Subject: Small sorting robot for our parcel tables

We run raised sorting tables for small web shops and need a driverless robot that carries one bagged item on a tilting tray and tips it sideways into a carton. We want 3,000 a year.

Items weigh up to 5 kg and measure up to 330 by 250 mm. People load them by hand, so the tray floor may be at most 180 mm above the deck, and fingers must not get hurt. Our stickiest film bags slide only from 45 degrees. Tipping should take no more than 0.6 s, with the tray's lip at least 25 mm beyond the robot's side. Cartons stand on both sides.

The deck has 450 mm cells, and the robot must turn on the spot inside one. Each cell has magnets and a 13.56 MHz tag in its middle. Panels may step by 2 mm. We need 2 m/s, starts at 1.5 m/s² with a full load, and a stop within 1.2 m when the table's 433 MHz radio orders it or falls silent. One person lifts the robot off, so keep it under 10 kg.

It should run 4 hours on 24 V and recharge within 20 minutes. Our dock gives 29 A to two 30 by 15 mm pads at the tail, 50 mm apart and 35 mm above the deck. The pads must be dead away from the dock. The tables are indoors and dry, but bags sometimes leak, and liquid must not reach the electrics. We will use more than one tray shape, so a tray must come off without opening the body.

The maker is a sheet-metal and machining shop that buys in its mouldings. It has no welding bay, and its toolmaker builds moulds with one side action at most.

---

## What the table asks of the robot

I size for the limits: 10 kg of robot and 5 kg of parcel, 15 kg or 147 N.

- **Start:** 15 kg × 1.5 m/s² = 22.5 N, plus about 3 N of rolling drag.
- **Turning:** everything must stay within 225 mm of the spin centre.
- **Tipping:** a hand-placed parcel lies off-centre, so the tray's supports must bear a load behind its middle.
- **Sliding:** a bag that sticks up to 45° has a friction of 1.0. At 55° it accelerates at 9.81 × (0.819 − 0.574) = 2.4 m/s² and crosses the tray in about half a second. I take 55°.

## Where the tray hinges

The hinge decides where the lip ends. The body is 310 wide, so its side is 155 from the middle.

| Hinge (from middle, above deck) | Lip at 55° | Verdict |
|---|---|---|
| Central, 0 / 140 | 114 out, 48 high | Tips both ways, but the edge would pass through the body |
| Under the near edge, 130 / 140 | 170 out | Only 15 mm past the side |
| Deep in the body, 100 / 85 | 202 out, 107 high | 47 mm past the side |

The deep hinge wins. It tips to one side only, so the robot turns round to serve the other. Two 4 mm steel arms reach up through 7 mm slots in the shell. They are solid, so no finger is caught in an opening as they sink. Level, the tray lies on four rubber rests.

## Turning inside one cell

Two driven wheels sit at mid-length and steer by their speed difference. Both ends of the body are arcs of 200 mm radius about the spin centre, and the level tray's corners reach 215 mm, because those of a full-size item lie √(165² + 125²) = 207 mm out. With the axle 50 mm from one end, the far end would sweep 350 mm.

Each 100 mm wheel needs 25.5 N / 2 × 0.05 m = 0.64 Nm. A 60 W motor of 0.19 Nm with a 7:1 gearbox at 90% gives 1.2 Nm. At 3,000 rpm the robot reaches 2.2 m/s.

## Crossing a 2 mm step

With two rigid casters, a step under either one lifts both tyres by about 1 mm. The front caster is therefore fixed and the rear one hangs on a sprung arm.

An ordinary sprung caster would always take weight off the tyres. Here the spring presses the arm onto two locked nuts, set where the caster just touches the deck. The spring is compressed 24 mm at 0.44 N/mm, 10.6 N. The arm lifts 3° about a pivot 60 mm from the swivel, 3.1 mm at the caster, before it meets a rubber buffer.

## Tilting 5 kg in half a second

The parcel lies 100 mm from the hinge: 49 N × 0.1 m = 4.9 Nm, and the tray adds about 0.9. A 0.5 s stroke raises the need to about 10.1 Nm, of which the 16 mm that the floor stands higher for fingers take 0.025 kg m² × 15.4 rad/s² = 0.4 Nm.

A gearmotor in line with the hinge has no room. It is 112 long; ahead it leaves the nose, and behind it runs 7 mm into the right wheel's gearmotor. So the motor lies beside the hinge, and a 17-tooth pinion turns a sector cut from a 53-tooth wheel, module 1.5. With the same motor, a 32:1 gearbox and 70% efficiency, 0.19 × 32 × 53/17 × 0.7 = 13 Nm. At 180°/s the motor turns at 2,990 rpm.

In a stroke the teeth carry 10.1 / 0.03975 / cos 20° = 270 N. The hinge shaft is 15 mm and runs in two 6902 bearings. Two inductive switches see the front arm 2° before either end.

## A frame without welds

An 8 mm plate carries each wheel's gearbox and runs out fore and aft as a side rail on the 2.5 mm chassis. Two bent cheeks hold the tilt unit. The rear one continues across to the left rail. If that cross member took the whole 10.1 Nm, the far rail would see 10.1 / 0.232 = 44 N, and the weakest section, 19.7 by 3 mm near the root, 44 × 135 / 194 = 31 MPa.

| Pieces | Material | Process and what it asks |
|---|---|---|
| Chassis, cheeks, caster bridge, battery strap | 5052-H32 | Laser and brake; bend radius of one thickness; nuts pressed into all but the strap |
| Drive brackets | 6061-T6 | Laser from plate; bored, drilled and tapped |
| Carrier | 5052-H32, 6 mm | Laser, painted |
| Tray arms, caster arm | S235 | Laser; caster arm bent |
| Pinion, sector | C45 | Hobbed, hardened |
| Hinge shaft | C45 | Turned, ground |
| Housings, arm hub, hub caps, stop rod | 6061-T6 | Turned |
| Wheel hubs | A380 | Die-cast, bore reamed |
| Tyres | TPU | Moulded over the hubs |
| Shells | PC-ABS | Moulded; one slide for the nose opening |
| Tray, gutter, gear cover | ABS | Moulded; one slide in the gutter |
| Contact block | PA6-GF30 V0 | Moulded, straight pull |

At 3,000 a year moulds suit the shells and the tray, while laser and brake need no tooling of their own for the frame.

## Leaks, charging and stopping

The arm slots let liquid in, so a gutter lies under the whole of both, roofs the tilt gearmotor where it passes beneath, and drains through chassis and belly.

The battery holds 24 V × 6 Ah = 144 Wh, which allows 36 W over 4 hours. At 29 A it fills in 6 / 29 h = 12.4 minutes plus the taper. That is nearly five times its capacity per hour, so I choose lithium titanate. A diode between pads and battery blocks all but its leakage off the dock, and a rib stands between them.

At a stop order or radio silence the motors brake, and then their bridges open. If the processor hangs, the bridges open within 24 ms and a current sink brakes the wheels, with 26 N, or 39 N once the starting current has shown a parcel over 1 kg. The worst case is a parcel just under 1 kg on a 9 kg robot: 26 N / 10 kg = 2.6 m/s², so 2.24² / 5.2 = 0.97 m, or 1.06 m if the robot weighs its full 10 kg.

## Bought parts and wiring

Bought are three gearmotors, two casters, bearings, battery, switches, range sensor, fuses and the charge diode. The tag reader and magnet sensors sit between the wheels behind a plastic window. The tray carries no wiring, so no cable crosses the hinge. Charge leads are 10 mm² and the main supply 2.5 mm².

## Assembly and service

1. Press the nuts into the sheet parts; fit wheel drives, casters and boards to the chassis.
2. Build the tilt unit on the bench, then screw it to chassis and rails.
3. Fit battery, harnesses and contact block; set the rear caster on a flat plate.
4. Close the lower and upper shells, and lower the tray with its carrier and saddle onto the arms.

Three screws from the nose free the tray with its carrier. Eight more free the upper shell. There is no battery hatch.

## Check against the brief

- **Payload 5 kg, tip within 0.6 s:** met by calculation, 0.5 s with the parcel in the middle. If 5 kg lie 100 mm further back, 0.6 s takes 10.7 Nm + 0.43 kg m² × 10.7 rad/s² = 15.3 Nm, under the drive's peak of 20.
- **Item 330 × 250:** met. With corners cut back to the body's 200 mm arcs, a full-size rectangular item would overhang the tray by 207 − 200 = 7 mm. The tray is 390 × 295, and its corners are rounded at 70 mm on the tipping side and 85 mm behind. The item's corners lie √(52² + 40²) = 66 mm and √(58² + 55²) = 80 mm from the centres of these arcs, so inside them by 4 and 5 mm, less 1 mm of draft.
- **Tray floor 180:** met, 178.
- **Slope 45°, lip 25 past the side:** met, 55° and 47 mm. The lip's 4 mm bead still leaves 48° on average, and about 45° at its steepest.
- **Turn in 450:** met, a 430 mm circle. The tray's corners reach √(73² + 125²) + 70 = 215 mm, which leaves 10 mm at the cell's edge for parking errors; these are to be tested.
- **Cartons on both sides:** met, by turning round in the cell.
- **2 m/s:** met, 2.2.
- **Start at 1.5 m/s²:** the torque is there; grip is to be tested.
- **Stop in 1.2 m:** about 1 m if the tyres grip, or 1.1 m at 10 kg with the 24 ms before the bridges open; to be tested on the deck. At the same braking, (1.2 − 1.06) / 2.24 = 0.06 s is left to notice radio silence; that delay isn't in the model yet and must be set.
- **Under 10 kg:** estimated at 8 to 9 kg; to be weighed.
- **2 mm steps:** met in travel, 3.1 mm; grip to be tested.
- **4 hours, 20-minute charge:** to be tested, once the average draw has been summed against the 36 W.
- **Dock pads, dead when away:** size and place met, 30 × 15 mm, 50 mm between centres and 35 mm above the deck. Dead isn't shown: the diode's reverse leakage must be worked out, and a bleed resistor added if it leaves the pads live.
- **Tags, magnets and radio:** provided for; range to be tested.
- **Leaks:** gutter provided; to be tested.
- **Tray off without opening the body:** met.
- **No welding, one side action:** met.
- **Fingers:** not met by shape. With the floor at 162 the tray's ribs would clear the shoulder by only 9 mm, and a finger needs 25. The floor therefore stands 16 mm higher, on taller arms, and the ribs pass the shoulder at 25 mm. But the tray still closes on its rests, and when it is level its saddle lies 19.5 mm above the shell and the arms' ends 3 mm. Only a slow return and the motor's current limit guard these places. The tray returns in 2 s, pushed no harder than moves it empty but braked with all the current that a stuck bag's weight needs, so that it closes gently on its rests; the pinch force must be measured.

Two more weak spots follow from the spring. With 5 kg more than about 17 mm behind the middle, a hard start rocks the robot about a degree onto the buffer. The raised floor costs 5.8 kg × 1.5 m/s² × 16 mm / 49 N = 3 mm of that. A stronger spring would help there but take more weight off the empty robot's tyres at a step. As it is, I estimate only 13 N left on the left tyre there, which needs a friction of about 0.6. Both stay open: the spring's rate and preload must be worked out again for the two cases.

The robot can't be released before the pinch force has been measured, nor, if it can hurt, before a guard covers the rests, the saddle and the arms' ends.

design.py (build123d, millimetres) builds the pieces and their assembly, and ends with product, the parts list, where each made piece names the folder of its shop programs. Its other words: bodies: what moves as one, the first standing still; joins: how the copies of a body hold; joints: a tree, each at 0 in the pose drawn; stops: copies that meet at the end of a range; couples: gears, screws, belts and cables; rolls: how it runs on the floor; springs: their two ends; order: each copy with the way it comes from, and how far; show: about six seconds of the product at work; along: threaded on before the wire is fixed; carries: the load of its use; yearly: how many are made in a year; spec: the ratings, loads, sizes and flows of such a product; drives: what moves each axis; tools: tool points with their payload; unit: two parts of one bought reducer or screw; harnesses: wires and cables with their ends, holds and runs, cut to length. Part 1 of 3:

FILE: design.py
"""Tabletop tilt-tray parcel sorting robot. The nose points to -y, the tray tips toward -x."""
import functools
import math

from build123d import *


def lean(height, angle):
    return height * math.tan(math.radians(angle))


def polar(r, angle, about=(0, 0)):
    return (about[0] + r * math.cos(math.radians(angle)), about[1] + r * math.sin(math.radians(angle)))


# ---- Axes
WHEEL_D, WHEEL_W, TRACK = 100, 25, 270
AXLE_Z = WHEEL_D / 2
HINGE_X, HINGE_Z, TILT = -100, 85, 55
FRONT_CASTER_Y, CASTER_Y = -151, 148

# ---- Upper shell
LENGTH, WIDTH, CORNER_R = 400, 310, 90
HEM_Z, TOP_Z, SHOULDER_R = 52, 132, 25
WALL, DRAFT, ROOT_R = 2.5, 1.5, 0.7
ARCH_RISE, ARCH_HALF = 30, 145
NOSE_RISE, TAIL_RISE, END_HALF = 8, 13, 115
STRIP_Z, STRIP_H, STRIP_HALF = 98, 8, 116
EYE_Z, EYE_HALF = 88, 42
ARM_Y, ARM_PITCH, ARM_T = -90, 40, 4
SLOT_FROM, SLOT_TO, SLOT_W = -122, 24, 7
ARM_YS = [ARM_Y - ARM_PITCH / 2, ARM_Y + ARM_PITCH / 2]
REST_H = 24
RESTS = [(x, y) for x in (-46, 46) for y in (-164, 164)]
POST_H, WELL_D = 100, 9
POSTS = [(sx * x, sy * y) for x, y in ((138, 59), (129, 125)) for sx in (-1, 1) for sy in (-1, 1)]
SHELL_RIB_YS, SHELL_RIB_XS, SHELL_RIB_H = (-30, 30, 90, 140), (-60, 60), 6

# ---- Lower shell
BELLY_Z, RIM_Z, BELLY_R, BELLY_INSET = 12, 83, 11, 4.5
WHEEL_BAY_X, WHEEL_BAY_HALF = 120.5, 53
BELLY_SCREWS = [(x, y) for x in (-76, 76) for y in (-148, 148)] + [(127, -92), (-106, 104)]
PORT_L, PORT_W, PORT_Y, PANE_LAP, PANE_T, PANE_PLAY = 120, 50, -5, 5, 1.5, 0.4
PANE_Z = BELLY_Z + 1.5  # the floor of the pane's rebate
BELLY_RIB_YS, BELLY_RIB_HALF = (-51, 42), 100  # they bear on the chassis, and keep the belly off the guidance board
BLOCK_HALF, BLOCK_Z0, BLOCK_Z1, BLOCK_PLAY = 73, 22, 70, 0.5
SHUT_OFF = 3  # lean of the edges of wheel bays and notch, along which the mould's halves shut on each other

# ---- Tray
FLOOR_Z, TRAY_T, TRAY_RIM, TRAY_EDGE_R = 178, 3, 11, 4  # at this height the ribs pass the shoulder 25 away, which a finger needs
TRAY_CORNERS = [(-143, 195, 70), (152, 195, 85)]  # x, y, radius; they hold an item of 330 x 250 and turn within 215
END_RISE, END_FROM = 24, 119
BACK_RISE, LIP_RISE, LIP_FROM = 10, 4, 100
TRAY_SCREW_XS, TRAY_SCREW_YS = (-34, 34), (ARM_Y - 27, ARM_Y + 27)
TRAY_SCREWS = [(x, y) for x in TRAY_SCREW_XS for y in TRAY_SCREW_YS]
TAIL_SCREWS = [(x, 72) for x in TRAY_SCREW_XS]  # from below
TRAY_RIB_XS, TRAY_RIB_YS = (-68, 0, 68, *TRAY_SCREW_XS), (*TRAY_SCREW_YS, -18, 27, TAIL_SCREWS[0][1], 117)  # they cross in the bosses
TRAY_RIB_H, TRAY_RIB_END, TRAY_RIB_END_H = 7.5, 112, 1
CARRIER_Z = FLOOR_Z - TRAY_T - TRAY_RIB_H

# ---- Carrier
CARRIER_T, CARRIER_EDGE = 6, 9
CARRIER_WINDOW = [(9, -42), (26, 58)]  # half its width at either end, y
SADDLE_W, SADDLE_T, SADDLE_LEAD_IN = 50, 10, 1
SADDLE_L = ARM_PITCH - ARM_T - 0.1
SADDLE_Z = CARRIER_Z - CARRIER_T
SADDLE_HOLES = [(x, y) for x in (-19, 19) for y in (-10, 10)]

# ---- Chassis
CHASSIS_Z, CHASSIS_T, CHASSIS_INSET = 18, 2.5, 11
DECK_Z = CHASSIS_Z + CHASSIS_T
HATCH_HALF, HATCH_Y0, HATCH_Y1, HATCH_R, FLANGE_HALF, FLANGE_Z = 64, -46, 27, 10, 50, 35
STOP_TAB_X, BLOCK_TAB_Y = 75, 175.5
CHASSIS_HALF, CHASSIS_TAIL_Y = WIDTH / 2 - CHASSIS_INSET, BLOCK_TAB_Y - 2 * CHASSIS_T
WHEEL_CUT_X, WHEEL_CUT_R, WHEEL_CUT_CORNER_R, EDGE_BREAK = WHEEL_BAY_X - 0.5, 8, 2, 0.3  # a hand reaches the cut-outs for wheels and casters, so their edges are broken on both faces

# ---- Gearmotors: 42 mm planetary flange with a 25 pilot and four M4 on 35
MOTOR_D, MOTOR_L, ENCODER_D, ENCODER_L = 42, 56, 36, 10
PILOT_D, FLANGE_PCD, OUTPUT_D, OUTPUT_L, COLLAR_L = 25, 35, 10, 28, 4
WHEEL_RATIO, WHEEL_BOX_L, TILT_RATIO, TILT_BOX_L = 7, 36, 32, 46
OUTPUT_KEY, OUTPUT_KEY_Z = (3, 16), 15  # DIN 6885 A: width, length
FLANGE_HOLES = [polar(FLANGE_PCD / 2, 45 + 90 * k) for k in range(4)]

# ---- Wheel drives
GEARBOX_X = 112
BRACKET_T, BRACKET_W, BRACKET_H = 8, 46, 55
RAIL_HALF, RAIL_H = 118, 12  # each bracket runs out fore and aft as a side rail of the frame
RAIL_X, RAIL_Z = GEARBOX_X + BRACKET_T / 2, DECK_Z + RAIL_H
RAIL_SCREW_YS, RAIL_DOWEL_YS, DOWEL_SEAT_D, DOWEL_SLIP_D = (-100, -59, 59, 110), (-88, 94), 3.97, 4.02
RAIL_DOWEL_SLOT = (6, 4.2)  # the front dowel places a rail; the rear one, in this slot, aims its wheel within 0.1 degree
TREAD_Z = TRACK / 2 - GEARBOX_X
RIM_R, RIM_CROWN, HUB_FACE = 42, 1, OUTPUT_L + 0.5
CAP_D, CAP_T = 32, 5

# ---- Casters
CASTER_D, CASTER_H, CASTER_TRAIL, CASTER_PLATE_T = 35, 48, 9, 2
CASTER_ROOM = 30  # radius kept free about each swivel
CASTER_HOLES = [(x, y) for x in (-15, 15) for y in (-15, 15)]
BRIDGE_W, BRIDGE_LEG_X, BRIDGE_FOOT_X = 44, 33, 56
BRIDGE_SCREWS = [(x, y) for x in (-48, 48) for y in (-12, 12)]
RANGER_Y, RANGER_Z, RANGER_EAR = -28, 95, 16
SWING_X, SWING_Z, SWING, SWING_W, SWING_T = -60, 59, 3, 50, 2
PIVOT_SCREW_YS, PIVOT_THREAD_L = (-15, 15), 9.5
SPRING_X, SPRING_D, SPRING_WIRE, SPRING_COILS, SPRING_FITTED, SPRING_FREE = 40, 14, 1, 9, 24, 48
SPRING_Z = CASTER_H + SWING_T
# The spring presses the arm onto two nuts on the threaded post, so that its preload takes no weight off the drive wheels.
# On a flat plate the nuts are locked where the caster just touches, and the cap where the arm leaves them at 20 N on the wheel.
SPRING_POST_H, SPRING_POST_FOOT, SPRING_THREAD, SPRING_RUN_OUT, SET_NUT_H = 64, 15, 6, 3, 3
SPRING_CAP_AF, SPRING_CAP_T, SPRING_CAP_THREAD_L = 17, 4, 10
SWING_GAP = 5.5  # the arm's travel to its buffer
BUFFER_D, BUFFER_BORE, BUFFER_L = 11, SPRING_THREAD - 0.2, 6

# ---- Tilt unit
MODULE, PINION_TEETH, SECTOR_TEETH, BACKLASH = 1.5, 17, 53, 0.06
CENTRES, MESH_ANGLE = MODULE * (PINION_TEETH + SECTOR_TEETH) / 2, -34
HINGE = (HINGE_X, HINGE_Z)
TILT_MOTOR = polar(CENTRES, MESH_ANGLE, HINGE)
KEY_ANGLE, PINION_ANGLE = MESH_ANGLE - 4 * 360 / SECTOR_TEETH, MESH_ANGLE + 180 - 180 / PINION_TEETH
SECTOR_T, SECTOR_HALF, SECTOR_HUB_R = 15, 6.5 * 360 / SECTOR_TEETH, 14
PINION_L, PINION_HUB_D, PINION_FROM, PINION_TO = 21, 18, 2, 14  # the teeth lie next to the gearbox's bearing
FRAME_T, FRAME_FRONT, FRAME_REAR, FRAME_X0, FRAME_X1, FRAME_TOP = 3, -128, -52, -123, -30, 124
# Each cheek stands with a lug on the right rail and a foot on the chassis. The rear one runs on as a cross member, to a lug on the left rail.
# In a laden stroke the chassis sheet bears under 50 MPa, and the frame lets the tray's far rest sink by under 1 mm.
FRAME_FOOT, FOOT_W, LUG_W, RELIEF_W = 26, 30, 15, 4
BEAM_Z0, BEAM_Z1, BEAM_END_Z, BEAM_LUG, BEAM_ROOT_R = 22, 44, 54, 24, 16
FRAME_SCREW_YS = (FRAME_FRONT + 18, FRAME_REAR - 18)
FRAME_SCREWS, LUG_SCREWS = ([(x, y) for y in FRAME_SCREW_YS] for x in (FRAME_X1 - FOOT_W / 2, -RAIL_X))
BEAM_SCREW = (RAIL_X, FRAME_REAR + 14)
SHAFT_D, BEARING_D, BEARING_W, INNER_RING_D = 15, 28, 7, 19.2  # 6902-2RS
HOUSING_D, HOUSING_FLANGE, HOUSING_NECK_D, HOUSING_SEAT, HOUSING_BORE = 46, 5, 33, 2, 22
HOUSING_L = HOUSING_SEAT + BEARING_W
SEAT_D = BEARING_D - 0.02  # N7
HOUSING_HOLES = [polar(19.5, 120 * k) for k in range(3)]
HUB_D, HUB_L, HUB_PCD, HUB_DOWEL_DEPTH = 40, ARM_PITCH - ARM_T, 30, 6
ARM_DOWEL_SLOT = (5, DOWEL_SLIP_D)  # it points at the arm's other dowel, so its flanks carry torque whatever the distance between the two
# A screw in either end of the hinge shaft clamps all on that side to its collar: bearing, spacer and hub in front; sector, spacer and bearing behind.
SHAFT_COLLAR_D, SPACER_BORE, SPACER_L, CLAMP_GAP, END_THREAD_L = 18, 15.1, 8, 1, 12
WASHER = (17, 6.4, 3)  # DIN 6340 M6; the screws take 6 Nm
FRONT_BEARING_Y = FRAME_FRONT + FRAME_T + HOUSING_SEAT
SECTOR_Y = FRAME_REAR - FRAME_T - HOUSING_SEAT + SPACER_L
SHAFT_Y = FRONT_BEARING_Y + CLAMP_GAP / 2
ARM_KEY, SECTOR_KEY = (5, 32), (5, SECTOR_T - CLAMP_GAP)  # DIN 6885 A and B
SECTOR_SEAT = (SECTOR_KEY[0], sum(SECTOR_KEY))
ARM_ANGLE, ARM_W, ARM_END_X, ARM_SCREW_XS, ARM_SCREW_Z = 29, 30, 21, (-12, 0, 12), SADDLE_Z - 6
STOP_DROP, STOP_ROD_D, SLEEVE_D = 31, 8, 13
STOP_ROD = (HINGE_X, HINGE_Z - STOP_DROP)
FRAME_INSIDE = FRAME_REAR - FRAME_FRONT - 2 * FRAME_T
LEVEL_R, TIPPED_R, SWITCH_LEAD = 60, 33, 2  # the front arm's edges cross the switches so many degrees before the tray's ends
TILT_SWITCHES = [polar(r, ARM_ANGLE + tilt + edge * (math.degrees(math.asin(ARM_W / 2 / r)) - SWITCH_LEAD), HINGE) for r, tilt, edge in ((LEVEL_R, 0, -1), (TIPPED_R, TILT, 1))]
SWITCH_Y, SWITCH_L = ARM_YS[0] - ARM_T / 2 - 1, 26
COVER_H, COVER_T, COVER_FLAT, COVER_TOP, COVER_RS = 28, 2, 19.5, 32, (46, 25)
COVER_SCREWS = [(-52, 106), (-97, 33)]

# ---- Gutter
GUTTER_X0, GUTTER_X1, GUTTER_W, GUTTER_R, GUTTER_T, GUTTER_DRAFT = -141, 30, 55.4, 9, 1.6, 0.75
GUTTER_TOP, GUTTER_LEDGE_Z, SUMP_RIM_Z, SUMP_Z = 108, 92, 49, 28
GUTTER_BED = [(GUTTER_X0 - 5, 42.5), (-105, 39.5, 3), (-99, SUMP_Z, 3), (-81, SUMP_Z, 3), (-78.5, 74, 18), (GUTTER_X1 + 5, 98)]  # its underside: x, z, radius
GUTTER_RIM = [(-107.5, SUMP_RIM_Z), (-104, 46), (-91, 46), (-86, 66), (-79, 74), (-76, 79.5), (-53, GUTTER_LEDGE_Z), (-33, GUTTER_LEDGE_Z), (GUTTER_X1 - 5, GUTTER_TOP - 2)]
GUTTER_SCREWS, GUTTER_BOSS_D, GUTTER_BOSS_L, GUTTER_PILOT_D = [(-112, SUMP_RIM_Z), (-39, GUTTER_LEDGE_Z)], 6.2, 11, 2.4
SPOUT_X, SPOUT_L, SPOUT_W, SPOUT_PLAY = -90, 26, 12, 1

# ---- Electrics
BATTERY_L, BATTERY_W, BATTERY_H = 200, 85, 80
BATTERY_X, BATTERY_Y, BATTERY_Z = 0, 72.5, DECK_Z + 3.4
CHARGE_PORT_X, POWER_PORT_X, DATA_PORT_X, PORT_Z = -40, 80, 32, 66
BED = (190, 62, 5)  # the strap squeezes it by a third
STRAP_T, STRAP_W, STRAP_HALF = 2.5, 30, 122
FUSES, FUSE_EAR, FUSE_LEAD = [((95, 133), 0), ((-130, 92), 90)], 22, 13  # place and turn of each
DIODE_Z, DIODE_BASE, DIODE_H, DIODE_EARS = 40, 2, 12, [(-15, 0), (15, 0)]  # SOT-227
DIODE_TERMINALS = [(x, y) for y in (6.35, -6.35) for x in (-7.5, 7.5)]
BLOCK_Z, BLOCK_SCREW_X, BLOCK_SWITCH_X, PLINTH_HALF, PLINTH_H = 35, 49.5, 63, 44, 8
WING_Y = BLOCK_TAB_Y + WALL
BLOCK_Y = WING_Y + PLINTH_H
SWITCH_CUT_OUT = (13, 19.8)  # 15 x 21 rocker in a wall of 2 to 3
PAD_L, PAD_W, PAD_T, PAD_XS = 30, 15, 2, (-25, 25)
BOARD_T, STANDOFF_H, STACK_H = 1.6, 8, 60
DRIVER_AT, DRIVER_SIZE = (41, -91.5, CHASSIS_Z + STANDOFF_H), (140, 70)
MAIN_AT, MAIN_SIZE = (65, -105, DRIVER_AT[2] + BOARD_T + STACK_H), (100, 60)
GUIDE_AT, GUIDE_SIZE = (0, -8, CHASSIS_Z - BOARD_T), (150, 68)
STACK_HOLES = [(x, y) for x in (20, 106) for y in (-119, -80)]
DRIVER_HOLES = [(-24, -121.5), (-24, -61.5)]
GUIDE_HOLES = [(x, y) for x in (-70, 70) for y in (-36, 20)]
CHIP_XS = {"RIGHT": -9, "LEFT": 26, "TILT": -44}  # the bridges, under the driver board
ANTENNA_AT, ANTENNA_HOLE = (41, -5), 1.15  # on the main board
HEAT_PAD, HEAT_PAD_AT = (88, 11, 2.5), (DRIVER_AT[0] + CHIP_XS["RIGHT"], DRIVER_AT[1])

# Nets of each plug, from pin 1
PHASES, FEEDBACK = ("U", "V", "W"), ("HA", "HB", "HC", "A", "B")
LINK_NETS = ["+24V", "GND", "COMMAND", "ODOMETRY", "ENABLE"]
GUIDE_NETS = ["+5V", "GND", "SCK", "MISO", "MOSI", "FIELD_CS", "TAG_CS", "TAG_RESET", "TAG_IRQ"]
BMS_NETS = ["+3V3", "GND", "BMS_TX", "BMS_RX"]
RANGER_NETS = ["+5V", "GND", "RANGE_TX", "RANGE_RX"]

CLEAR = {3: 3.4, 4: 4.5, 5: 5.5, 6: 6.6}  # ISO 273, medium
UP = (Align.CENTER, Align.CENTER, Align.MIN)
DOWN = (Align.CENTER, Align.CENTER, Align.MAX)


def across(y):
    """The plane at y whose sketch axes are x and z; it extrudes toward the nose."""
    return Plane.XZ.offset(-y)


def outline(corners):
    """A face through corners (u, v) or (u, v, radius)."""
    turning = sum(a[0] * b[1] - a[1] * b[0] for a, b in zip(corners, [*corners[1:], corners[0]]))
    with BuildSketch(mode=Mode.PRIVATE) as sketch:
        Polygon(*[c[:2] for c in corners][::1 if turning > 0 else -1], align=None)
        for u, v, radius in (c for c in corners if len(c) == 3):
            fillet(sketch.vertices().sort_by_distance((u, v, 0))[0], radius)
    return sketch.sketch.face()


def mirrored(half):
    """Corners of a whole outline from those of its right half."""
    return [*half, *[(-c[0], *c[1:]) for c in reversed(half)]]


def turned(profile):
    """A solid of revolution about z through corners (radius, z)."""
    return Solid.revolve(Plane.XZ * outline(profile), 360, Axis.Z)


def drafted(face, z0, z1, angle=DRAFT):
    """A prism that has the size of the face at z0 and narrows toward z1."""
    prism = Solid.extrude(Pos(0, 0, z0) * face, (0, 0, z1 - z0))
    sides = [f for f in prism.faces() if abs(f.normal_at().Z) < 0.5]
    return prism.draft(sides, Plane((0, 0, z0), z_dir=(0, 0, z1 - z0)), angle)


def rib(start, end, root_z, tip_z, root, angle=1):
    """A straight drafted rib along x or y."""
    (x0, y0), (x1, y1), half = start, end, root / 2
    return drafted(outline([(x0 - half, y0 - half), (x1 + half, y0 - half), (x1 + half, y1 + half), (x0 - half, y1 + half)]), root_z, tip_z, angle)


def roots(part, z, way):
    """The edges along which ribs and bosses leave the level face at z, upward (1) or downward (-1)."""
    def climbs(edge):
        aside = (edge % 0.5).cross(Vector(0, 0, 0.2))
        return any(part.solid().is_inside(edge @ 0.5 + aside * side + (0, 0, 0.3 * way)) for side in (-1, 1))
    return [edge for face in part.faces().filter_by(Plane.XY).filter_by_position(Axis.Z, z - 0.01, z + 0.01) for edge in face.edges() if climbs(edge)]


# ======================================================================== Skin
def body_plan(inset):
    """Both ends are arcs about the spin centre."""
    with BuildSketch(mode=Mode.PRIVATE) as plan:
        Circle(LENGTH / 2 - inset)
        Rectangle(WIDTH - 2 * inset, 2 * LENGTH, mode=Mode.INTERSECT)
        fillet(plan.vertices(), CORNER_R - inset)
    return plan.sketch.face()


@functools.cache
def hood(wall=0):
    """The upper shell's outer body, or the room that lies a wall inside it."""
    body = drafted(body_plan(wall), HEM_Z, TOP_Z - wall)
    return body.fillet(SHOULDER_R - wall, body.edges().group_by(Axis.Z)[-1])


@functools.cache
def belly(wall=0):
    body = drafted(body_plan(BELLY_INSET + wall), RIM_Z, BELLY_Z + wall)
    return body.fillet(BELLY_R - wall, body.edges().group_by(Axis.Z)[0])


def hem_wave(half, rise):
    """Three tangent arcs that lift the hem."""
    with BuildSketch(mode=Mode.PRIVATE) as wave:
        with BuildLine():
            crown = ThreePointArc((-half / 2, HEM_Z + rise / 2 - 0.5), (0, HEM_Z + rise), (half / 2, HEM_Z + rise / 2 - 0.5))
            TangentArc(crown @ 1, (half, HEM_Z - 1), tangent=crown % 1)
            TangentArc(crown @ 0, (-half, HEM_Z - 1), tangent=-(crown % 0))
            Polyline((half, HEM_Z - 1), (half, HEM_Z - 5), (-half, HEM_Z - 5), (-half, HEM_Z - 1))
        make_face()
    return wave.sketch.face()


def under_hem():
    """The wheel arches, and the lower waves at tail and nose."""
    arches = Solid.extrude(Plane.YZ.offset(-WIDTH) * hem_wave(ARCH_HALF, ARCH_RISE), (2 * WIDTH, 0, 0))
    return [arches, *[Solid.extrude(across(end * LENGTH / 2 - 60) * hem_wave(END_HALF, rise), (0, 120, 0)) for end, rise in ((1, TAIL_RISE), (-1, NOSE_RISE))]]


def strip_outline(grow=0):
    """The dark strip in the nose, deeper in front of the range sensor."""
    top, low, end = STRIP_Z + STRIP_H / 2 + grow, STRIP_Z - STRIP_H / 2 - grow, STRIP_HALF + grow
    return outline(mirrored([(EYE_HALF - 4 + grow / 2, EYE_Z - grow, 4), (EYE_HALF + 4 + grow / 2, low, 4), (end, low, 3.5 + grow), (end, top, 3.5 + grow)]))


def strip_cutter(grow=0):
    return Solid.extrude(across(-130) * strip_outline(grow), (0, -130, 0))


def top_openings():
    """Arm slots and screw wells."""
    seat = DECK_Z + POST_H + WALL
    well = turned([(0, seat - WALL), (CLEAR[4] / 2, seat - WALL), (CLEAR[4] / 2, seat), (WELL_D / 2, seat), (WELL_D / 2 + lean(TOP_Z - seat, 2), TOP_Z), (0, TOP_Z)])
    slots = [outline([(SLOT_FROM, y - SLOT_W / 2, 2), (SLOT_TO, y - SLOT_W / 2, 2), (SLOT_TO, y + SLOT_W / 2, 2), (SLOT_FROM, y + SLOT_W / 2, 2)]) for y in ARM_YS]
    return [Pos(x, y) * well for x, y in POSTS] + [drafted(slot, TOP_Z, TOP_Z - WALL, 2) for slot in slots]


def make_upper_shell():
    ceiling, post_top = TOP_Z - WALL, DECK_Z + POST_H
    well_boss = turned([(0, post_top), (WELL_D / 2 + 2, post_top, 1), (WELL_D / 2 + 2.4, TOP_Z), (0, TOP_Z)])
    insert_boss = turned([(2.5, ceiling + 1), (2.5, ceiling - 5), (4.4, ceiling - 5), (4.6, ceiling + 1)])
    ribs = [rib((-105, y), (105, y), ceiling + 0.5, ceiling - SHELL_RIB_H, 1.5) for y in SHELL_RIB_YS]
    ribs += [rib((x, -45 if x < 0 else -145), (x, 148), ceiling + 0.5, ceiling - SHELL_RIB_H, 1.5) for x in SHELL_RIB_XS]
    with BuildPart() as shell:
        add(hood())
        add(hood(WALL), mode=Mode.SUBTRACT)
        add(under_hem(), mode=Mode.SUBTRACT)
        add(strip_cutter(), mode=Mode.SUBTRACT)
        add([(Pos(x, y) * well_boss) & hood(WALL / 2) for x, y in POSTS])
        add(ribs + [Pos(x, y) * insert_boss for x, y in RESTS])
        add(top_openings(), mode=Mode.SUBTRACT)
        with Locations(*[(x, y, TOP_Z) for x, y in RESTS]):
            Hole(2.5, 10)
        fillet(roots(shell.part, ceiling, -1), ROOT_R)
    return shell.part


def make_front_window():
    """Tinted strip: it fills the opening, and its flange is bonded to the inside of the nose."""
    with BuildPart() as window:
        add((hood(WALL + 0.1) - hood(WALL + 1.7)) & strip_cutter(3.5))
        add((hood(0.8) - hood(WALL + 1)) & strip_cutter(-0.25))
    return window.part


def spout_plan(grow=0):
    x, y = SPOUT_W / 2 + grow, SPOUT_L / 2 + grow
    return opening(SPOUT_X - x, SPOUT_X + x, ARM_Y - y, ARM_Y + y, 4 + grow)


def wall_openings():
    """Both wheel bays and the notch for the contact block; they widen toward the rim."""
    bay = drafted(opening(WHEEL_BAY_X, WIDTH, -WHEEL_BAY_HALF, WHEEL_BAY_HALF, 2), BELLY_Z, RIM_Z, -SHUT_OFF)
    notch = drafted(outline(mirrored([(BLOCK_HALF + BLOCK_PLAY, 160), (BLOCK_HALF + BLOCK_PLAY, LENGTH)])), BLOCK_Z0 - BLOCK_PLAY, RIM_Z, -SHUT_OFF)
    return [bay, Rot(0, 0, 180) * bay, notch]


def belly_openings():
    """Caster holes, the sensor port with its rebate, and the way for the gutter's spout."""
    lap = PANE_LAP + PANE_PLAY
    rebate = drafted(opening(-PORT_L / 2 - lap, PORT_L / 2 + lap, PORT_Y - PORT_W / 2 - lap, PORT_Y + PORT_W / 2 + lap, 6), BELLY_Z + WALL + 1, PANE_Z)
    drain = drafted(spout_plan(SPOUT_PLAY), CHASSIS_Z, BELLY_Z - 1)
    port = drafted(outline(mirrored([(PORT_L / 2, PORT_Y - PORT_W / 2, 5), (PORT_L / 2, PORT_Y + PORT_W / 2, 5)])), CHASSIS_Z, BELLY_Z - 1)
    caster_hole = turned([(0, BELLY_Z - 1), (CASTER_ROOM + 1, BELLY_Z - 1), (CASTER_ROOM + 1.3, CHASSIS_Z), (0, CHASSIS_Z)])
    return [port, rebate, drain, Pos(0, CASTER_Y) * caster_hole, Pos(0, FRONT_CASTER_Y) * caster_hole]


def belly_wells():
    seat = CHASSIS_Z - WALL
    return [Pos(x, y) * turned([(0, BELLY_Z), (5.5, BELLY_Z), (5, seat), (CLEAR[4] / 2, seat), (CLEAR[4] / 2, CHASSIS_Z), (0, CHASSIS_Z)]) for x, y in BELLY_SCREWS]


def make_lower_shell():
    with BuildPart() as shell:
        add(belly())
        add(belly(WALL), mode=Mode.SUBTRACT)
        with Locations(*[(x, y, BELLY_Z + 1) for x, y in BELLY_SCREWS]):
            Cone(8, 7.2, CHASSIS_Z - BELLY_Z - 1, align=UP)
        add([rib((-BELLY_RIB_HALF, y), (BELLY_RIB_HALF, y), BELLY_Z + WALL - 0.5, CHASSIS_Z, 1.5) for y in BELLY_RIB_YS])
        add(wall_openings() + belly_openings() + belly_wells(), mode=Mode.SUBTRACT)
        fillet(roots(shell.part, BELLY_Z + WALL, 1), ROOT_R)
    return shell.part


def tray_plan(inset=0):
    plan = outline([*TRAY_CORNERS, *[(x, -y, r) for x, y, r in reversed(TRAY_CORNERS)]])
    return Face(plan.outer_wire().offset_2d(-inset)) if inset else plan


def tray_height(x, y):
    """A flat floor; the ends sweep up, the back has a lip, and the tipping side a low bead."""
    def ease(at, start, end):
        return (1 - math.cos(math.pi * min(max((at - start) / (end - start), 0), 1))) / 2
    ends = ease(abs(y), END_FROM, 202)
    sides = BACK_RISE * ease(x, LIP_FROM, 160) + LIP_RISE * ease(-x, LIP_FROM, 135)
    return FLOOR_Z + END_RISE * ends + sides * (1 - ends)


@functools.cache
def under_tray(depth=0):
    """All that lies so far below the tray's top face, or further."""
    top = Face.make_surface_from_array_of_points([[(x, y, tray_height(x, y) - depth) for x in range(-192, 193, 16)] for y in range(-240, 241, 24)], tol=0.03, min_deg=3, max_deg=3)
    return Solid.extrude(top, (0, 0, -90))


@functools.cache
def tray_body(wall=0):
    """The tray's outer body, or the room under it, both drawn on downward."""
    body = (drafted(tray_plan(wall), FLOOR_Z - 24 - wall, FLOOR_Z + 40) & under_tray(wall)).solid()  # deep enough for the seats of the rests
    top = max(body.faces(), key=lambda f: f.area * f.center().Z)
    return body.fillet(TRAY_EDGE_R - wall, top.edges())


@functools.cache
def tray_ribs():
    """Ribs that lie on the carrier and run out low where they pass the shoulder, seats for the rubber rests, and screw bosses"""
    root, low = FLOOR_Z + END_RISE, FLOOR_Z - TRAY_T - TRAY_RIB_END_H
    lines = [((x, TRAY_RIB_YS[0]), (x, TRAY_RIB_YS[-1])) for x in TRAY_RIB_XS] + [((-TRAY_RIB_END, y), (TRAY_RIB_END, y)) for y in TRAY_RIB_YS]
    keel = outline(mirrored([(max(TRAY_RIB_XS) + 2, CARRIER_Z), (TRAY_RIB_END + 2, low), (TRAY_RIB_END + 2, root)]))
    seat = turned([(5.6, TOP_Z + REST_H), (7, TOP_Z + REST_H), (7.5, root), (5.1, root)])
    boss = turned([(0, CARRIER_Z), (5.3, CARRIER_Z), (5.5, FLOOR_Z - 5), (7.5, FLOOR_Z - 2.5), (0, FLOOR_Z - 2.5)])
    tail_boss = turned([(0, CARRIER_Z), (3.6, CARRIER_Z), (3.8, FLOOR_Z - 2), (0, FLOOR_Z - 2)])
    pilot = turned([(0, CARRIER_Z), (1.42, CARRIER_Z), (1.34, FLOOR_Z - 2.5), (0, FLOOR_Z - 2.5)])
    with BuildPart(mode=Mode.PRIVATE) as ribs:
        add([rib(a, b, root, CARRIER_Z, 2.3, 0.6) for a, b in lines])
        extrude(Plane.XZ * keel, LENGTH / 2, both=True, mode=Mode.INTERSECT)
        add([Pos(x, y) * shape for shape, places in ((seat, RESTS), (boss, TRAY_SCREWS), (tail_boss, TAIL_SCREWS)) for x, y in places])
        add([Pos(x, y) * pilot for x, y in TAIL_SCREWS], mode=Mode.SUBTRACT)
    return ribs.part


def tray_holes():
    """Countersinks for ISO 10642 M5, whose heads lie 0.2 below the floor."""
    hole = turned([(0, CARRIER_Z), (CLEAR[5] / 2, CARRIER_Z), (CLEAR[5] / 2, FLOOR_Z - 3.05), (6.8, FLOOR_Z + 1), (0, FLOOR_Z + 1)])
    return [Pos(x, y) * hole for x, y in TRAY_SCREWS]


def make_tray():
    with BuildPart() as tray:
        add(tray_body())
        add(under_tray(TRAY_RIM) - tray_ribs(), mode=Mode.SUBTRACT)
        add(tray_body(TRAY_T) - tray_ribs(), mode=Mode.SUBTRACT)
        add(tray_holes(), mode=Mode.SUBTRACT)
    return tray.part


def make_tray_rest():
    """Waisted rubber buffer with an M4 stud."""
    with BuildPart() as rest:
        add(turned([(0, -6), (2, -6), (2, 0), (7.5, 0), (7.5, 3), (6, 7, 5), (9, 15, 5), (9, REST_H, 1.5), (0, REST_H)]))
    return rest.part


def plate(length, width, thickness, radius, holes=(), hole_d=3.2):
    with BuildPart() as flat:
        with BuildSketch():
            RectangleRounded(length, width, radius)
            if holes:
                with Locations(*holes):
                    Circle(hole_d / 2, mode=Mode.SUBTRACT)
        extrude(amount=thickness)
    return flat.part


def make_sensor_window():
    return plate(PORT_L + 2 * PANE_LAP, PORT_W + 2 * PANE_LAP, PANE_T, 6)


# ======================================================================== Chassis
def bent(line, t):
    """Section of a sheet along a centre line with square corners; the inside radius is one thickness."""
    ways = [(Vector(b) - Vector(a)).normalized() for a, b in zip(line, line[1:])]
    lefts = [Vector(-w.Y, w.X) * t / 2 for w in ways]
    sides = []
    for side in (1, -1):
        corners = [tuple(Vector(line[0]) + lefts[0] * side)[:2]]
        for k, point in enumerate(line[1:-1]):
            inside = ways[k].cross(ways[k + 1]).Z * side > 0
            corners.append((*tuple(Vector(point) + (lefts[k] + lefts[k + 1]) * side)[:2], t if inside else 2 * t))
        sides.append([*corners, tuple(Vector(line[-1]) + lefts[-1] * side)[:2]])
    return outline(sides[0] + sides[1][::-1])


def upstand(x0, x1, face_y, way, base_z, top_z, t):
    """A tab bent out of a level sheet whose middle lies at base_z; its outer face at face_y looks along way."""
    middle = face_y - way * t / 2
    section = bent([(face_y - way * (2 * t + 1), base_z), (middle, base_z), (middle, top_z)], t)
    tab = Solid.extrude(Plane.YZ.offset(x0) * section, (x1 - x0, 0, 0))
    return tab.fillet(3, [e for e in tab.edges().filter_by(Axis.Y) if abs(e.center().Z - top_z) < 0.01])


def opening(x0, x1, y0, y1, radius=1):
    return outline([(x0, y0, radius), (x1, y0, radius), (x1, y1, radius), (x0, y1, radius)])


def both_rails(ys):
    return [(side * RAIL_X, y) for side in (1, -1) for y in ys]


BRIDGE_FEET = [(x, y + FRONT_CASTER_Y) for x, y in BRIDGE_SCREWS]
STRAP_FEET = both_rails([BATTERY_Y])
RAIL_DOWEL_HOLES, RAIL_DOWEL_SLOTS = (both_rails([y]) for y in RAIL_DOWEL_YS)
FUSE_FEET = [polar(side * FUSE_EAR, turn, place) for place, turn in FUSES for side in (-1, 1)]
SWING_FEET = [*[(SWING_X, CASTER_Y + y) for y in PIVOT_SCREW_YS], (SPRING_X, CASTER_Y)]
CLINCH = {3: (4.2, 6.3, 1.5), 4: (5.4, 7.9, 2), 5: (6.4, 8.7, 2)}  # self-clinching nuts: hole, body, height


def make_chassis():
    t, middle = CHASSIS_T, CHASSIS_Z + CHASSIS_T / 2
    stop_y = BATTERY_Y + BATTERY_W / 2 + 0.5
    holes = {CLEAR[4]: POSTS + SWING_FEET + both_rails(RAIL_SCREW_YS) + LUG_SCREWS, CLEAR[5]: FRAME_SCREWS, DOWEL_SLIP_D: RAIL_DOWEL_HOLES,
             CLINCH[4][0]: BELLY_SCREWS + BRIDGE_FEET, CLINCH[3][0]: GUIDE_HOLES + FUSE_FEET + STACK_HOLES + DRIVER_HOLES}
    with BuildPart() as chassis:
        with BuildSketch(Plane.XY.offset(CHASSIS_Z)) as flat:
            add(body_plan(CHASSIS_INSET))
            add(opening(-WIDTH, WIDTH, CHASSIS_TAIL_Y, LENGTH), mode=Mode.SUBTRACT)
            add(opening(-HATCH_HALF, HATCH_HALF, HATCH_Y0, HATCH_Y1 + 2 * t + 1, HATCH_R), mode=Mode.SUBTRACT)
            add(spout_plan(SPOUT_PLAY), mode=Mode.SUBTRACT)
            for x in (-STOP_TAB_X, STOP_TAB_X):
                add(opening(x - 13, x + 13, stop_y - 34, stop_y + 2 * t + 1), mode=Mode.SUBTRACT)
            with PolarLocations(WHEEL_CUT_X, 2):
                RectangleRounded(WIDTH, 2 * WHEEL_BAY_HALF, WHEEL_CUT_R, align=(Align.MIN, Align.CENTER), mode=Mode.SUBTRACT)
            fillet([v for v in flat.vertices() if math.dist((abs(v.X), abs(v.Y)), (CHASSIS_HALF, WHEEL_BAY_HALF)) < 0.01], WHEEL_CUT_CORNER_R)
            with Locations((0, FRONT_CASTER_Y)):
                Circle(CASTER_ROOM, mode=Mode.SUBTRACT)
            with Locations((0, CASTER_Y + 20)):
                SlotOverall(100, 2 * CASTER_ROOM, rotation=90, mode=Mode.SUBTRACT)
            with Locations(*RAIL_DOWEL_SLOTS):
                SlotOverall(*RAIL_DOWEL_SLOT, rotation=90, mode=Mode.SUBTRACT)
            for d, places in holes.items():
                with Locations(*places):
                    Circle(d / 2, mode=Mode.SUBTRACT)
        extrude(amount=t)
        add(upstand(-FLANGE_HALF, FLANGE_HALF, HATCH_Y1, -1, middle, FLANGE_Z, t))
        for side in (-1, 1):
            add(upstand(side * STOP_TAB_X - 10, side * STOP_TAB_X + 10, stop_y, -1, middle, FLANGE_Z, t))
            add(upstand(side * (BLOCK_SCREW_X - 2.5) - 8, side * (BLOCK_SCREW_X - 2.5) + 8, BLOCK_TAB_Y, 1, middle, BLOCK_Z + 6, t))
        with BuildSketch(across(BLOCK_TAB_Y)):
            with Locations((-BLOCK_SCREW_X, BLOCK_Z), (BLOCK_SCREW_X, BLOCK_Z)):
                Circle(CLINCH[3][0] / 2)
        extrude(amount=t, mode=Mode.SUBTRACT)
    return chassis.part


# ======================================================================== Gearmotors
def key_seat(shaft_d, key, z):
    """The pocket of a DIN 6885 A key, on the +x side of a shaft along z."""
    width, length = key
    with BuildSketch(Plane.YZ.offset(shaft_d / 2 - 0.6 * width), mode=Mode.PRIVATE) as seat:
        with Locations((0, z)):
            SlotOverall(length, width, rotation=90)
    return Solid.extrude(seat.sketch.face(), (width, 0, 0))


def keyway_top(bore, key):
    return bore / 2 + {3: 1.4, 4: 1.8, 5: 2.3}[key[0]]  # DIN 6885


def keyway(bore, key):
    return Solid.make_box(keyway_top(bore, key), key[0], 200, Plane((0, -key[0] / 2, -100)))


def make_key(key):
    """Lies along z, with its back on x = 0."""
    with BuildPart() as feather:
        with BuildSketch(Plane.YZ):
            SlotOverall(key[1], key[0], rotation=90)
        extrude(amount=key[0])
    return feather.part


def make_sector_key():
    """Square ends. Without the clamp's help its flank bears 48 MPa in a stroke, and 95 MPa at the drive's peak."""
    with BuildPart() as feather:
        Box(SECTOR_KEY[0], *SECTOR_KEY, align=(Align.MIN, Align.CENTER, Align.CENTER))
    return feather.part


def make_gearbox(length):
    r, pilot = MOTOR_D / 2, PILOT_D / 2 - 0.015
    with BuildPart() as gearbox:
        add(turned([(6.03, 2), (pilot - 0.4, 2), (pilot, 1.6), (pilot, 0), (r - 0.5, 0), (r, -0.5), (r, -length), (6, -length), (6, 3 - length), (16, 3 - length), (16, -16), (6.03, -16)]))
        with Locations(*FLANGE_HOLES):
            Hole(2, 10)
    return gearbox.part


def make_output_shaft(length, ring_groove):
    """With its planet carrier. The wheel's has a tapped end, the pinion's a groove for a DIN 471 ring."""
    r, groove = OUTPUT_D / 2 - 0.008, COLLAR_L + PINION_L
    end = [(r, groove), (4.8, groove), (4.8, groove + 1.1), (r, groove + 1.1)] if ring_groove else []
    with BuildPart() as shaft:
        add(turned([(0, 14 - length), (4.2, 14 - length), (4.2, 4 - length), (15, 4 - length), (15, -16.05), (6, -16.05), (6, 2.05), (7, 2.05), (7, COLLAR_L), (r, COLLAR_L), *end, (r, OUTPUT_L - 0.5), (r - 0.5, OUTPUT_L), (0, OUTPUT_L)]))
        add(key_seat(OUTPUT_D, OUTPUT_KEY, OUTPUT_KEY_Z), mode=Mode.SUBTRACT)
        if not ring_groove:
            with Locations((0, 0, OUTPUT_L)):
                Hole(2, 10)
    return shaft.part


def make_motor():
    """Stator between its end caps; the phase leads leave by the grommet on +x."""
    r = MOTOR_D / 2
    seams = [p for z in (-8, 12 - MOTOR_L) for p in ((r, z + 0.4), (r - 0.4, z), (r, z - 0.4))]
    with BuildPart() as motor:
        add(turned([(2.53, 0), (r, 0), *seams, (r, 1 - MOTOR_L), (r - 1, -MOTOR_L), (2.53, -MOTOR_L), (2.53, 10 - MOTOR_L), (11, 10 - MOTOR_L), (11, -7), (2.53, -7)]))
        with Locations(Plane.YZ.offset(r - 1)):
            with Locations((0, 6 - MOTOR_L)):
                Cylinder(4, 2.5, align=UP)
    return motor.part


def make_rotor():
    """Magnet rotor, with the sun gear in front and the encoder disc behind."""
    with BuildPart() as rotor:
        add(turned([(0, 13), (4, 13), (4, 2), (2.5, 2), (2.5, -7.05), (4, -7.05), (4, -9), (10.5, -9), (10.5, 12 - MOTOR_L), (4, 12 - MOTOR_L), (4, 10.05 - MOTOR_L), (2.5, 10.05 - MOTOR_L),
                    (2.5, -MOTOR_L - 3), (12, -MOTOR_L - 3), (12, -MOTOR_L - 4.5), (0, -MOTOR_L - 4.5)]))
    return rotor.part


def make_encoder():
    r = ENCODER_D / 2
    with BuildPart() as encoder:
        add(turned([(14, 0), (r, 0), (r, -ENCODER_L, 2), (0, -ENCODER_L), (0, -6), (14, -6)]))
        with Locations(Plane.YZ.offset(r - 1)):
            with Locations((0, -ENCODER_L / 2 + 0.5)):
                Cylinder(3, 2.5, align=UP)
    return encoder.part


# ======================================================================== Wheels
RAIL_TAP_YS = (*RAIL_SCREW_YS, BEAM_SCREW[1], BATTERY_Y)


def bracket_outline(underside=0):
    return outline(mirrored([(RAIL_HALF, underside), (RAIL_HALF, RAIL_H, 2), (BRACKET_W / 2, RAIL_H, 5), (BRACKET_W / 2, BRACKET_H, 10)]))


def make_drive_bracket():
    """One plate serves either side, so the gearbox's seat has a lead-in on both faces."""
    with BuildPart() as bracket:
        extrude(Plane.YZ * bracket_outline(), BRACKET_T / 2, both=True)
        for side in (-1, 1):
            with Locations(Plane((side * BRACKET_T / 2, 0, AXLE_Z - DECK_Z), x_dir=(0, 1, 0), z_dir=(side, 0, 0))):
                CounterSinkHole(PILOT_D / 2, PILOT_D / 2 + 0.4, BRACKET_T, 90)
        with Locations(*[(0, y, AXLE_Z - DECK_Z + z) for y, z in FLANGE_HOLES]):
            Cylinder(CLEAR[4] / 2, BRACKET_T, rotation=(0, 90, 0), mode=Mode.SUBTRACT)
        for d, ys in ((4, RAIL_TAP_YS), (CLEAR[4], FRAME_SCREW_YS), (DOWEL_SEAT_D, RAIL_DOWEL_YS)):
            with Locations(*[(0, y) for y in ys]):
                Hole(d / 2, RAIL_H)
    return bracket.part


def hub_casting(bore):
    """Boss, web and crowned rim, with six ribs; bore is the run of corners through the middle, from the outer face inward."""
    inner, outer, web = TREAD_Z - WHEEL_W / 2, TREAD_Z + WHEEL_W / 2, HUB_FACE - 3
    wheel = turned([*bore, (8.6, COLLAR_L), (9.4, web, 1.5), (RIM_R - 3, web, 1.5), (RIM_R - 2.2, inner), (RIM_R, inner), (RIM_R + RIM_CROWN, TREAD_Z), (RIM_R, outer), (RIM_R - 2.4, outer), (RIM_R - 3, HUB_FACE, 1.5)])
    wheel = wheel.fuse(*[Rot(0, 0, 30 + 60 * k) * rib((9, 0), (RIM_R - 2.5, 0), web + 1, web - 7, 2.8, 3) for k in range(6)])
    return wheel.fillet(ROOT_R, roots(wheel, web, -1))


def make_wheel_hub():
    r = OUTPUT_D / 2
    with BuildPart() as hub:
        add(hub_casting([(r, HUB_FACE), (r, COLLAR_L + 0.4), (r + 0.4, COLLAR_L)]))
        add(keyway(OUTPUT_D, OUTPUT_KEY), mode=Mode.SUBTRACT)
    return hub.part


def make_tyre():
    inner, outer, r = TREAD_Z - WHEEL_W / 2, TREAD_Z + WHEEL_W / 2, WHEEL_D / 2
    with BuildPart() as tyre:
        with BuildSketch(Plane.XZ) as section:
            with BuildLine():
                Polyline((r - 0.6, inner), (RIM_R, inner), (RIM_R + RIM_CROWN, TREAD_Z), (RIM_R, outer), (r - 0.6, outer))
                ThreePointArc((r - 0.6, outer), (r, TREAD_Z), (r - 0.6, inner))
            make_face()
            fillet(section.vertices().group_by(Axis.X)[-1], 2.5)
        revolve(axis=Axis.Z)
    return tyre.part


def make_hub_cap():
    with BuildPart() as cap:
        Cylinder(CAP_D / 2, CAP_T, align=UP)
        chamfer(cap.edges().sort_by(Axis.Z)[-1], 1.5)
        with Locations((0, 0, CAP_T)):
            CounterSinkHole(CLEAR[4] / 2, 4.68, counter_sink_angle=90)  # ISO 10642 M4, 0.2 below the face
    return cap.part


# ======================================================================== Casters
def make_caster_plate():
    under = CASTER_H - CASTER_PLATE_T
    with BuildPart() as top:
        add(Pos(0, 0, under) * plate(39, 39, CASTER_PLATE_T, 4, CASTER_HOLES, CLEAR[4]))
        add(turned([(4.05, under - 5), (13, under - 5), (13, under), (9.2, under), (9.2, under - 2.5), (4.05, under - 2.5)]))
    return top.part


def make_caster_fork():
    crown, axle = CASTER_H - CASTER_PLATE_T - 5.05, CASTER_D / 2
    cheek = outline([(-8, crown), (8, crown), (CASTER_TRAIL + 6, axle - 5, 4), (CASTER_TRAIL - 4, axle - 5, 4)])
    with BuildPart() as fork:
        add(turned([(0, crown - 2.5), (13, crown - 2.5), (13, crown), (4, crown), (4, crown + 2.6), (9, crown + 2.6), (9, crown + 4.6), (0, crown + 4.6)]))
        for x in (-8.2, 8.2):
            extrude(Plane.YZ.offset(x) * cheek, 1, both=True)
        with Locations((0, CASTER_TRAIL, axle)):
            Cylinder(2.5, 21, rotation=(0, 90, 0))
    return fork.part


def make_caster_wheel():
    r = CASTER_D / 2
    with BuildPart() as wheel:
        add(turned([(2.53, -7.1), (6, -7.1), (6, -6.5), (r, -6.5, 3), (r, 6.5, 3), (6, 6.5), (6, 7.1), (2.53, 7.1)]))
    return wheel.part


def make_caster_bridge():
    """Its upright tab carries the range sensor."""
    t = CHASSIS_T
    foot, top = DECK_Z + t / 2, CASTER_H + t / 2
    with BuildPart() as bridge:
        extrude(Plane.XZ * bent(mirrored([(BRIDGE_FOOT_X, foot), (BRIDGE_LEG_X, foot), (BRIDGE_LEG_X, top)]), t), BRIDGE_W / 2, both=True)
        with Locations((0, (RANGER_Y + 2 * t) / 2, top)):
            Box(2 * RANGER_EAR + 12, -RANGER_Y - 2 * t, t)
        add(upstand(-RANGER_EAR - 6, RANGER_EAR + 6, RANGER_Y, -1, top, RANGER_Z + 8, t))
        with Locations(*[(x, y, top) for x, y in CASTER_HOLES]):
            Hole(CLINCH[4][0] / 2, t)
        with Locations(*[(x, y, foot) for x, y in BRIDGE_SCREWS]):
            Hole(CLEAR[4] / 2, t)
        with BuildSketch(across(RANGER_Y + t)):
            with Locations((-RANGER_EAR, RANGER_Z), (RANGER_EAR, RANGER_Z)):
                Circle(CLINCH[3][0] / 2)
            with Locations((0, RANGER_Z - 2)):
                RectangleRounded(16, 11, 2)
        extrude(amount=t, mode=Mode.SUBTRACT)
    return bridge.part


def make_caster_arm():
    t, top = SWING_T, SWING_Z + 7
    side = outline([(SWING_X - 7, CASTER_H + 2 * t, 6), (SWING_X + 13, CASTER_H + 2 * t), (SWING_X + 13, CASTER_H), (SPRING_X + 12, CASTER_H), (SPRING_X + 12, top, 4), (SWING_X - 7, top, 6)])
    with BuildPart() as arm:
        extrude(Plane.YZ * bent(mirrored([((SWING_W - t) / 2, top), ((SWING_W - t) / 2, CASTER_H + t / 2)]), t), 80, both=True)
        extrude(Plane.XZ * side, SWING_W, both=True, mode=Mode.INTERSECT)
        with Locations((SWING_X, 0, SWING_Z)):
            Cylinder(3, 2 * SWING_W, rotation=(90, 0, 0), mode=Mode.SUBTRACT)
        with Locations(*[(x, y, CASTER_H) for x, y in CASTER_HOLES]):
            Hole(CLINCH[4][0] / 2, t)
        with Locations((SPRING_X, 0, CASTER_H)):
            Hole(SPRING_THREAD / 2 + 0.75, t)
    return arm.part


PIVOT_BLOCK = (12, SWING_W - 2 * SWING_T - 0.6, 45)


def make_pivot_block():
    """It also leads the charge diode's 15 W into the chassis."""
    with BuildPart() as block:
        Box(*PIVOT_BLOCK, align=UP)
        with Locations((0, 0, SWING_Z - DECK_Z)):
            Cylinder(3, SWING_W, rotation=(90, 0, 0), mode=Mode.SUBTRACT)
        add([Pos(0, y) * Rot(180, 0, 0) * tapped(4, 10) for y in PIVOT_SCREW_YS], mode=Mode.SUBTRACT)
        with Locations(*[(0, y, DIODE_Z - DECK_Z) for y, _ in DIODE_EARS]):
            Cylinder(2, SWING_W, rotation=(0, 90, 0), mode=Mode.SUBTRACT)
    return block.part


PITCH = {3: 0.5, 4: 0.7, 5: 0.8, 6: 1.0}


def tapped(d, depth):
    """A blind tapped hole from z = 0 down; the tap drill goes 3 further."""
    core = (d - PITCH[d]) / 2
    return turned([(0, 0), (d / 2, 0), (d / 2, -depth), (core, -depth), (core, -depth - 3), (0, -depth - 3 - 0.6 * core)])

def make_pivot_bolt():
    """ISO 7379, shoulder 6 f9, thread M5."""
    with BuildPart() as bolt:
        add(turned([(0, 4.5), (5, 4.5), (5, 0), (2.98, 0), (2.98, -SWING_W), (2.5, -SWING_W), (2.5, -SWING_W - PIVOT_THREAD_L), (0, -SWING_W - PIVOT_THREAD_L)]))
        add(hex_socket(3, 4.5, 2.5), mode=Mode.SUBTRACT)
    return bolt.part


def spring_post_profile():
    r = SPRING_THREAD / 2
    return [(4.7, 0), (5, 0.3), (5, SPRING_POST_FOOT), (r, SPRING_POST_FOOT), (r, SPRING_POST_H - 0.6), (r - 0.6, SPRING_POST_H)]


def make_spring_post():
    with BuildPart() as post:
        add(turned([(0, 0), *spring_post_profile(), (0, SPRING_POST_H)]))
        add(Rot(180, 0, 0) * tapped(4, 10), mode=Mode.SUBTRACT)
    return post.part


SPRING_SLEEVE_D, SPRING_SLEEVE_L = SPRING_D - 2 * SPRING_WIRE - 0.6, SPRING_FITTED - SWING_GAP - BUFFER_L


def make_spring_cap():
    """A hexagon nut that sets the preload. Its sleeve guides the spring and backs the rubber buffer."""
    with BuildPart() as cap:
        extrude(hexagon(SPRING_CAP_AF), SPRING_CAP_T)
        Cylinder(SPRING_SLEEVE_D / 2, SPRING_SLEEVE_L, align=DOWN)
        Hole(SPRING_THREAD / 2)
        with Locations((0, 0, SPRING_CAP_T - SPRING_CAP_THREAD_L)):
            Cylinder(CLEAR[SPRING_THREAD] / 2, SPRING_SLEEVE_L, align=DOWN, mode=Mode.SUBTRACT)
    return cap.part


def tube(outside, bore, length):
    with BuildPart() as ring:
        Cylinder(outside / 2, length, align=UP)
        Hole(bore / 2)
    return ring.part


def make_caster_spring():
    return tube(SPRING_D, SPRING_D - 2 * SPRING_WIRE, SPRING_FITTED)


def make_caster_buffer():
    return tube(BUFFER_D, BUFFER_BORE, BUFFER_L)


# ======================================================================== Tilt unit
FOOT_ROOT_Z, LUG_ROOT_Z = (z + 2 * FRAME_T + 1 for z in (DECK_Z, RAIL_Z))


def cheek_foot(x0, width, middle_y, root_z, reach):
    """A tab that leaves an upright sheet downward at root_z and is bent level; reach counts along y from the sheet's far face."""
    t = FRAME_T
    level_z, tip_y = root_z - 1 - 1.5 * t, middle_y + reach - math.copysign(t / 2, reach)
    foot = Solid.extrude(Plane.YZ.offset(x0) * bent([(middle_y, root_z), (middle_y, level_z), (tip_y, level_z)], t), (width, 0, 0))
    return foot.fillet(3, [e for e in foot.edges().filter_by(Axis.Z) if abs(e.center().Y - tip_y) < 0.01])


def cheek(face_y, inward, holes, inner_edge, lugs=()):
    """An upright whose foot and lug point inward; inner_edge: its corners on the left, rising; holes: diameter and places, beside those that both cheeks have."""
    t, relief_x = FRAME_T, FRAME_X0 + LUG_W + RELIEF_W
    middle = face_y + inward * t / 2
    shape = outline([(FRAME_X0, LUG_ROOT_Z), (relief_x, LUG_ROOT_Z, 3), (relief_x, FOOT_ROOT_Z, 2), *inner_edge, (FRAME_X1, FRAME_TOP - 12, 6), (HINGE_X + 10, FRAME_TOP, 10), (FRAME_X0, FRAME_TOP, 12)])
    shared = [(PILOT_D, [HINGE]), (CLINCH[3][0], [(HINGE_X + x, HINGE_Z + z) for x, z in HOUSING_HOLES]), (CLEAR[4], [STOP_ROD])]
    with BuildPart() as angle:
        with BuildSketch(across(middle)):
            add(shape)
            for d, places in shared + holes:
                with Locations(*places):
                    Circle(d / 2, mode=Mode.SUBTRACT)
        extrude(amount=t / 2, both=True)
        add([cheek_foot(FRAME_X0, LUG_W, middle, LUG_ROOT_Z, inward * FRAME_FOOT), cheek_foot(FRAME_X1 - FOOT_W, FOOT_W, middle, FOOT_ROOT_Z, inward * FRAME_FOOT), *lugs])
        for d, places, seat in ((5, FRAME_SCREWS, DECK_Z), (4, LUG_SCREWS, RAIL_Z)):
            with Locations(*[(x, y, seat) for x, y in places]):
                Hole(CLINCH[d][0] / 2, t)
    return angle.part


def make_front_cheek():
    """The motor passes through it; it holds both tilt switches."""
    return cheek(FRAME_FRONT, 1, [(MOTOR_D + 1, [TILT_MOTOR]), (8.4, TILT_SWITCHES)], [(FRAME_X1, FOOT_ROOT_Z)])


def make_rear_cheek():
    """It carries the gearbox, the gear cover and the gutter, and leads the tray's moment across to both rails."""
    end = WHEEL_BAY_X
    relief_x = end - LUG_W - RELIEF_W
    beam = [(FRAME_X1 + RELIEF_W, FOOT_ROOT_Z, 10), (FRAME_X1 + 20, BEAM_Z0, 10), (relief_x, BEAM_Z0, 10), (relief_x, LUG_ROOT_Z, 3), (end, LUG_ROOT_Z),
            (end, BEAM_END_Z, 6), (relief_x - 10, BEAM_END_Z, 10), (relief_x - 35, BEAM_Z1, 10), (FRAME_X1, BEAM_Z1, BEAM_ROOT_R)]
    lug = cheek_foot(end - LUG_W, LUG_W, FRAME_REAR - FRAME_T / 2, LUG_ROOT_Z, BEAM_LUG) - Pos(*BEAM_SCREW, RAIL_Z) * Solid.make_cylinder(CLEAR[4] / 2, FRAME_T)
    holes = [(PILOT_D, [TILT_MOTOR]), (CLEAR[4], [(TILT_MOTOR[0] + x, TILT_MOTOR[1] + z) for x, z in FLANGE_HOLES]), (CLINCH[3][0], COVER_SCREWS), (CLEAR[3], GUTTER_SCREWS)]
    return cheek(FRAME_REAR, -1, holes, beam, [lug])


def make_bearing_housing():
    spigot, seat = PILOT_D / 2 - 0.02, SEAT_D / 2
    with BuildPart() as housing:
        add(turned([(HOUSING_BORE / 2, -2.5), (spigot - 0.4, -2.5), (spigot, -2.1), (spigot, 0), (HOUSING_D / 2, 0), (HOUSING_D / 2, HOUSING_FLANGE), (HOUSING_NECK_D / 2, HOUSING_FLANGE),
                    (HOUSING_NECK_D / 2, HOUSING_L - 0.4), (HOUSING_NECK_D / 2 - 0.4, HOUSING_L), (seat + 0.4, HOUSING_L), (seat, HOUSING_L - 0.4), (seat, HOUSING_SEAT), (HOUSING_BORE / 2, HOUSING_SEAT)]))
        with Locations(*HOUSING_HOLES):
            Hole(CLEAR[3] / 2)
    return housing.part


def shaft_stations():
    """Along the hinge shaft: both faces of the collar, the end of the rear journal, the middle of the sector's key, the end."""
    collar, end = ARM_Y + HUB_L / 2 - SHAFT_Y, SECTOR_Y + SECTOR_T - CLAMP_GAP - SHAFT_Y
    return collar, collar + SPACER_L, SECTOR_Y - SPACER_L - SHAFT_Y, end - SECTOR_KEY[1] / 2, end


JOURNAL_D, SLIP_D = SHAFT_D + 0.01, SHAFT_D - 0.01  # k6 for bearings and hub, h6 for the sector


def make_hinge_shaft():
    front, rear, seat, key, end = shaft_stations()
    journal, slip, collar = JOURNAL_D / 2, SLIP_D / 2, SHAFT_COLLAR_D / 2
    with BuildPart() as shaft:
        add(turned([(0, 0), (journal - 0.4, 0), (journal, 0.4), (journal, front), (collar, front), (collar, rear), (journal, rear), (journal, seat), (slip, seat + 0.5), (slip, end - 0.4), (slip - 0.4, end), (0, end)]))
        add([key_seat(SHAFT_D, ARM_KEY, ARM_Y - SHAFT_Y), key_seat(SHAFT_D, SECTOR_SEAT, key)], mode=Mode.SUBTRACT)
        add([Rot(180, 0, 0) * tapped(6, END_THREAD_L), Pos(0, 0, end) * tapped(6, END_THREAD_L)], mode=Mode.SUBTRACT)
    return shaft.part


def make_shaft_spacer():
    return tube(SHAFT_COLLAR_D, SPACER_BORE, SPACER_L)
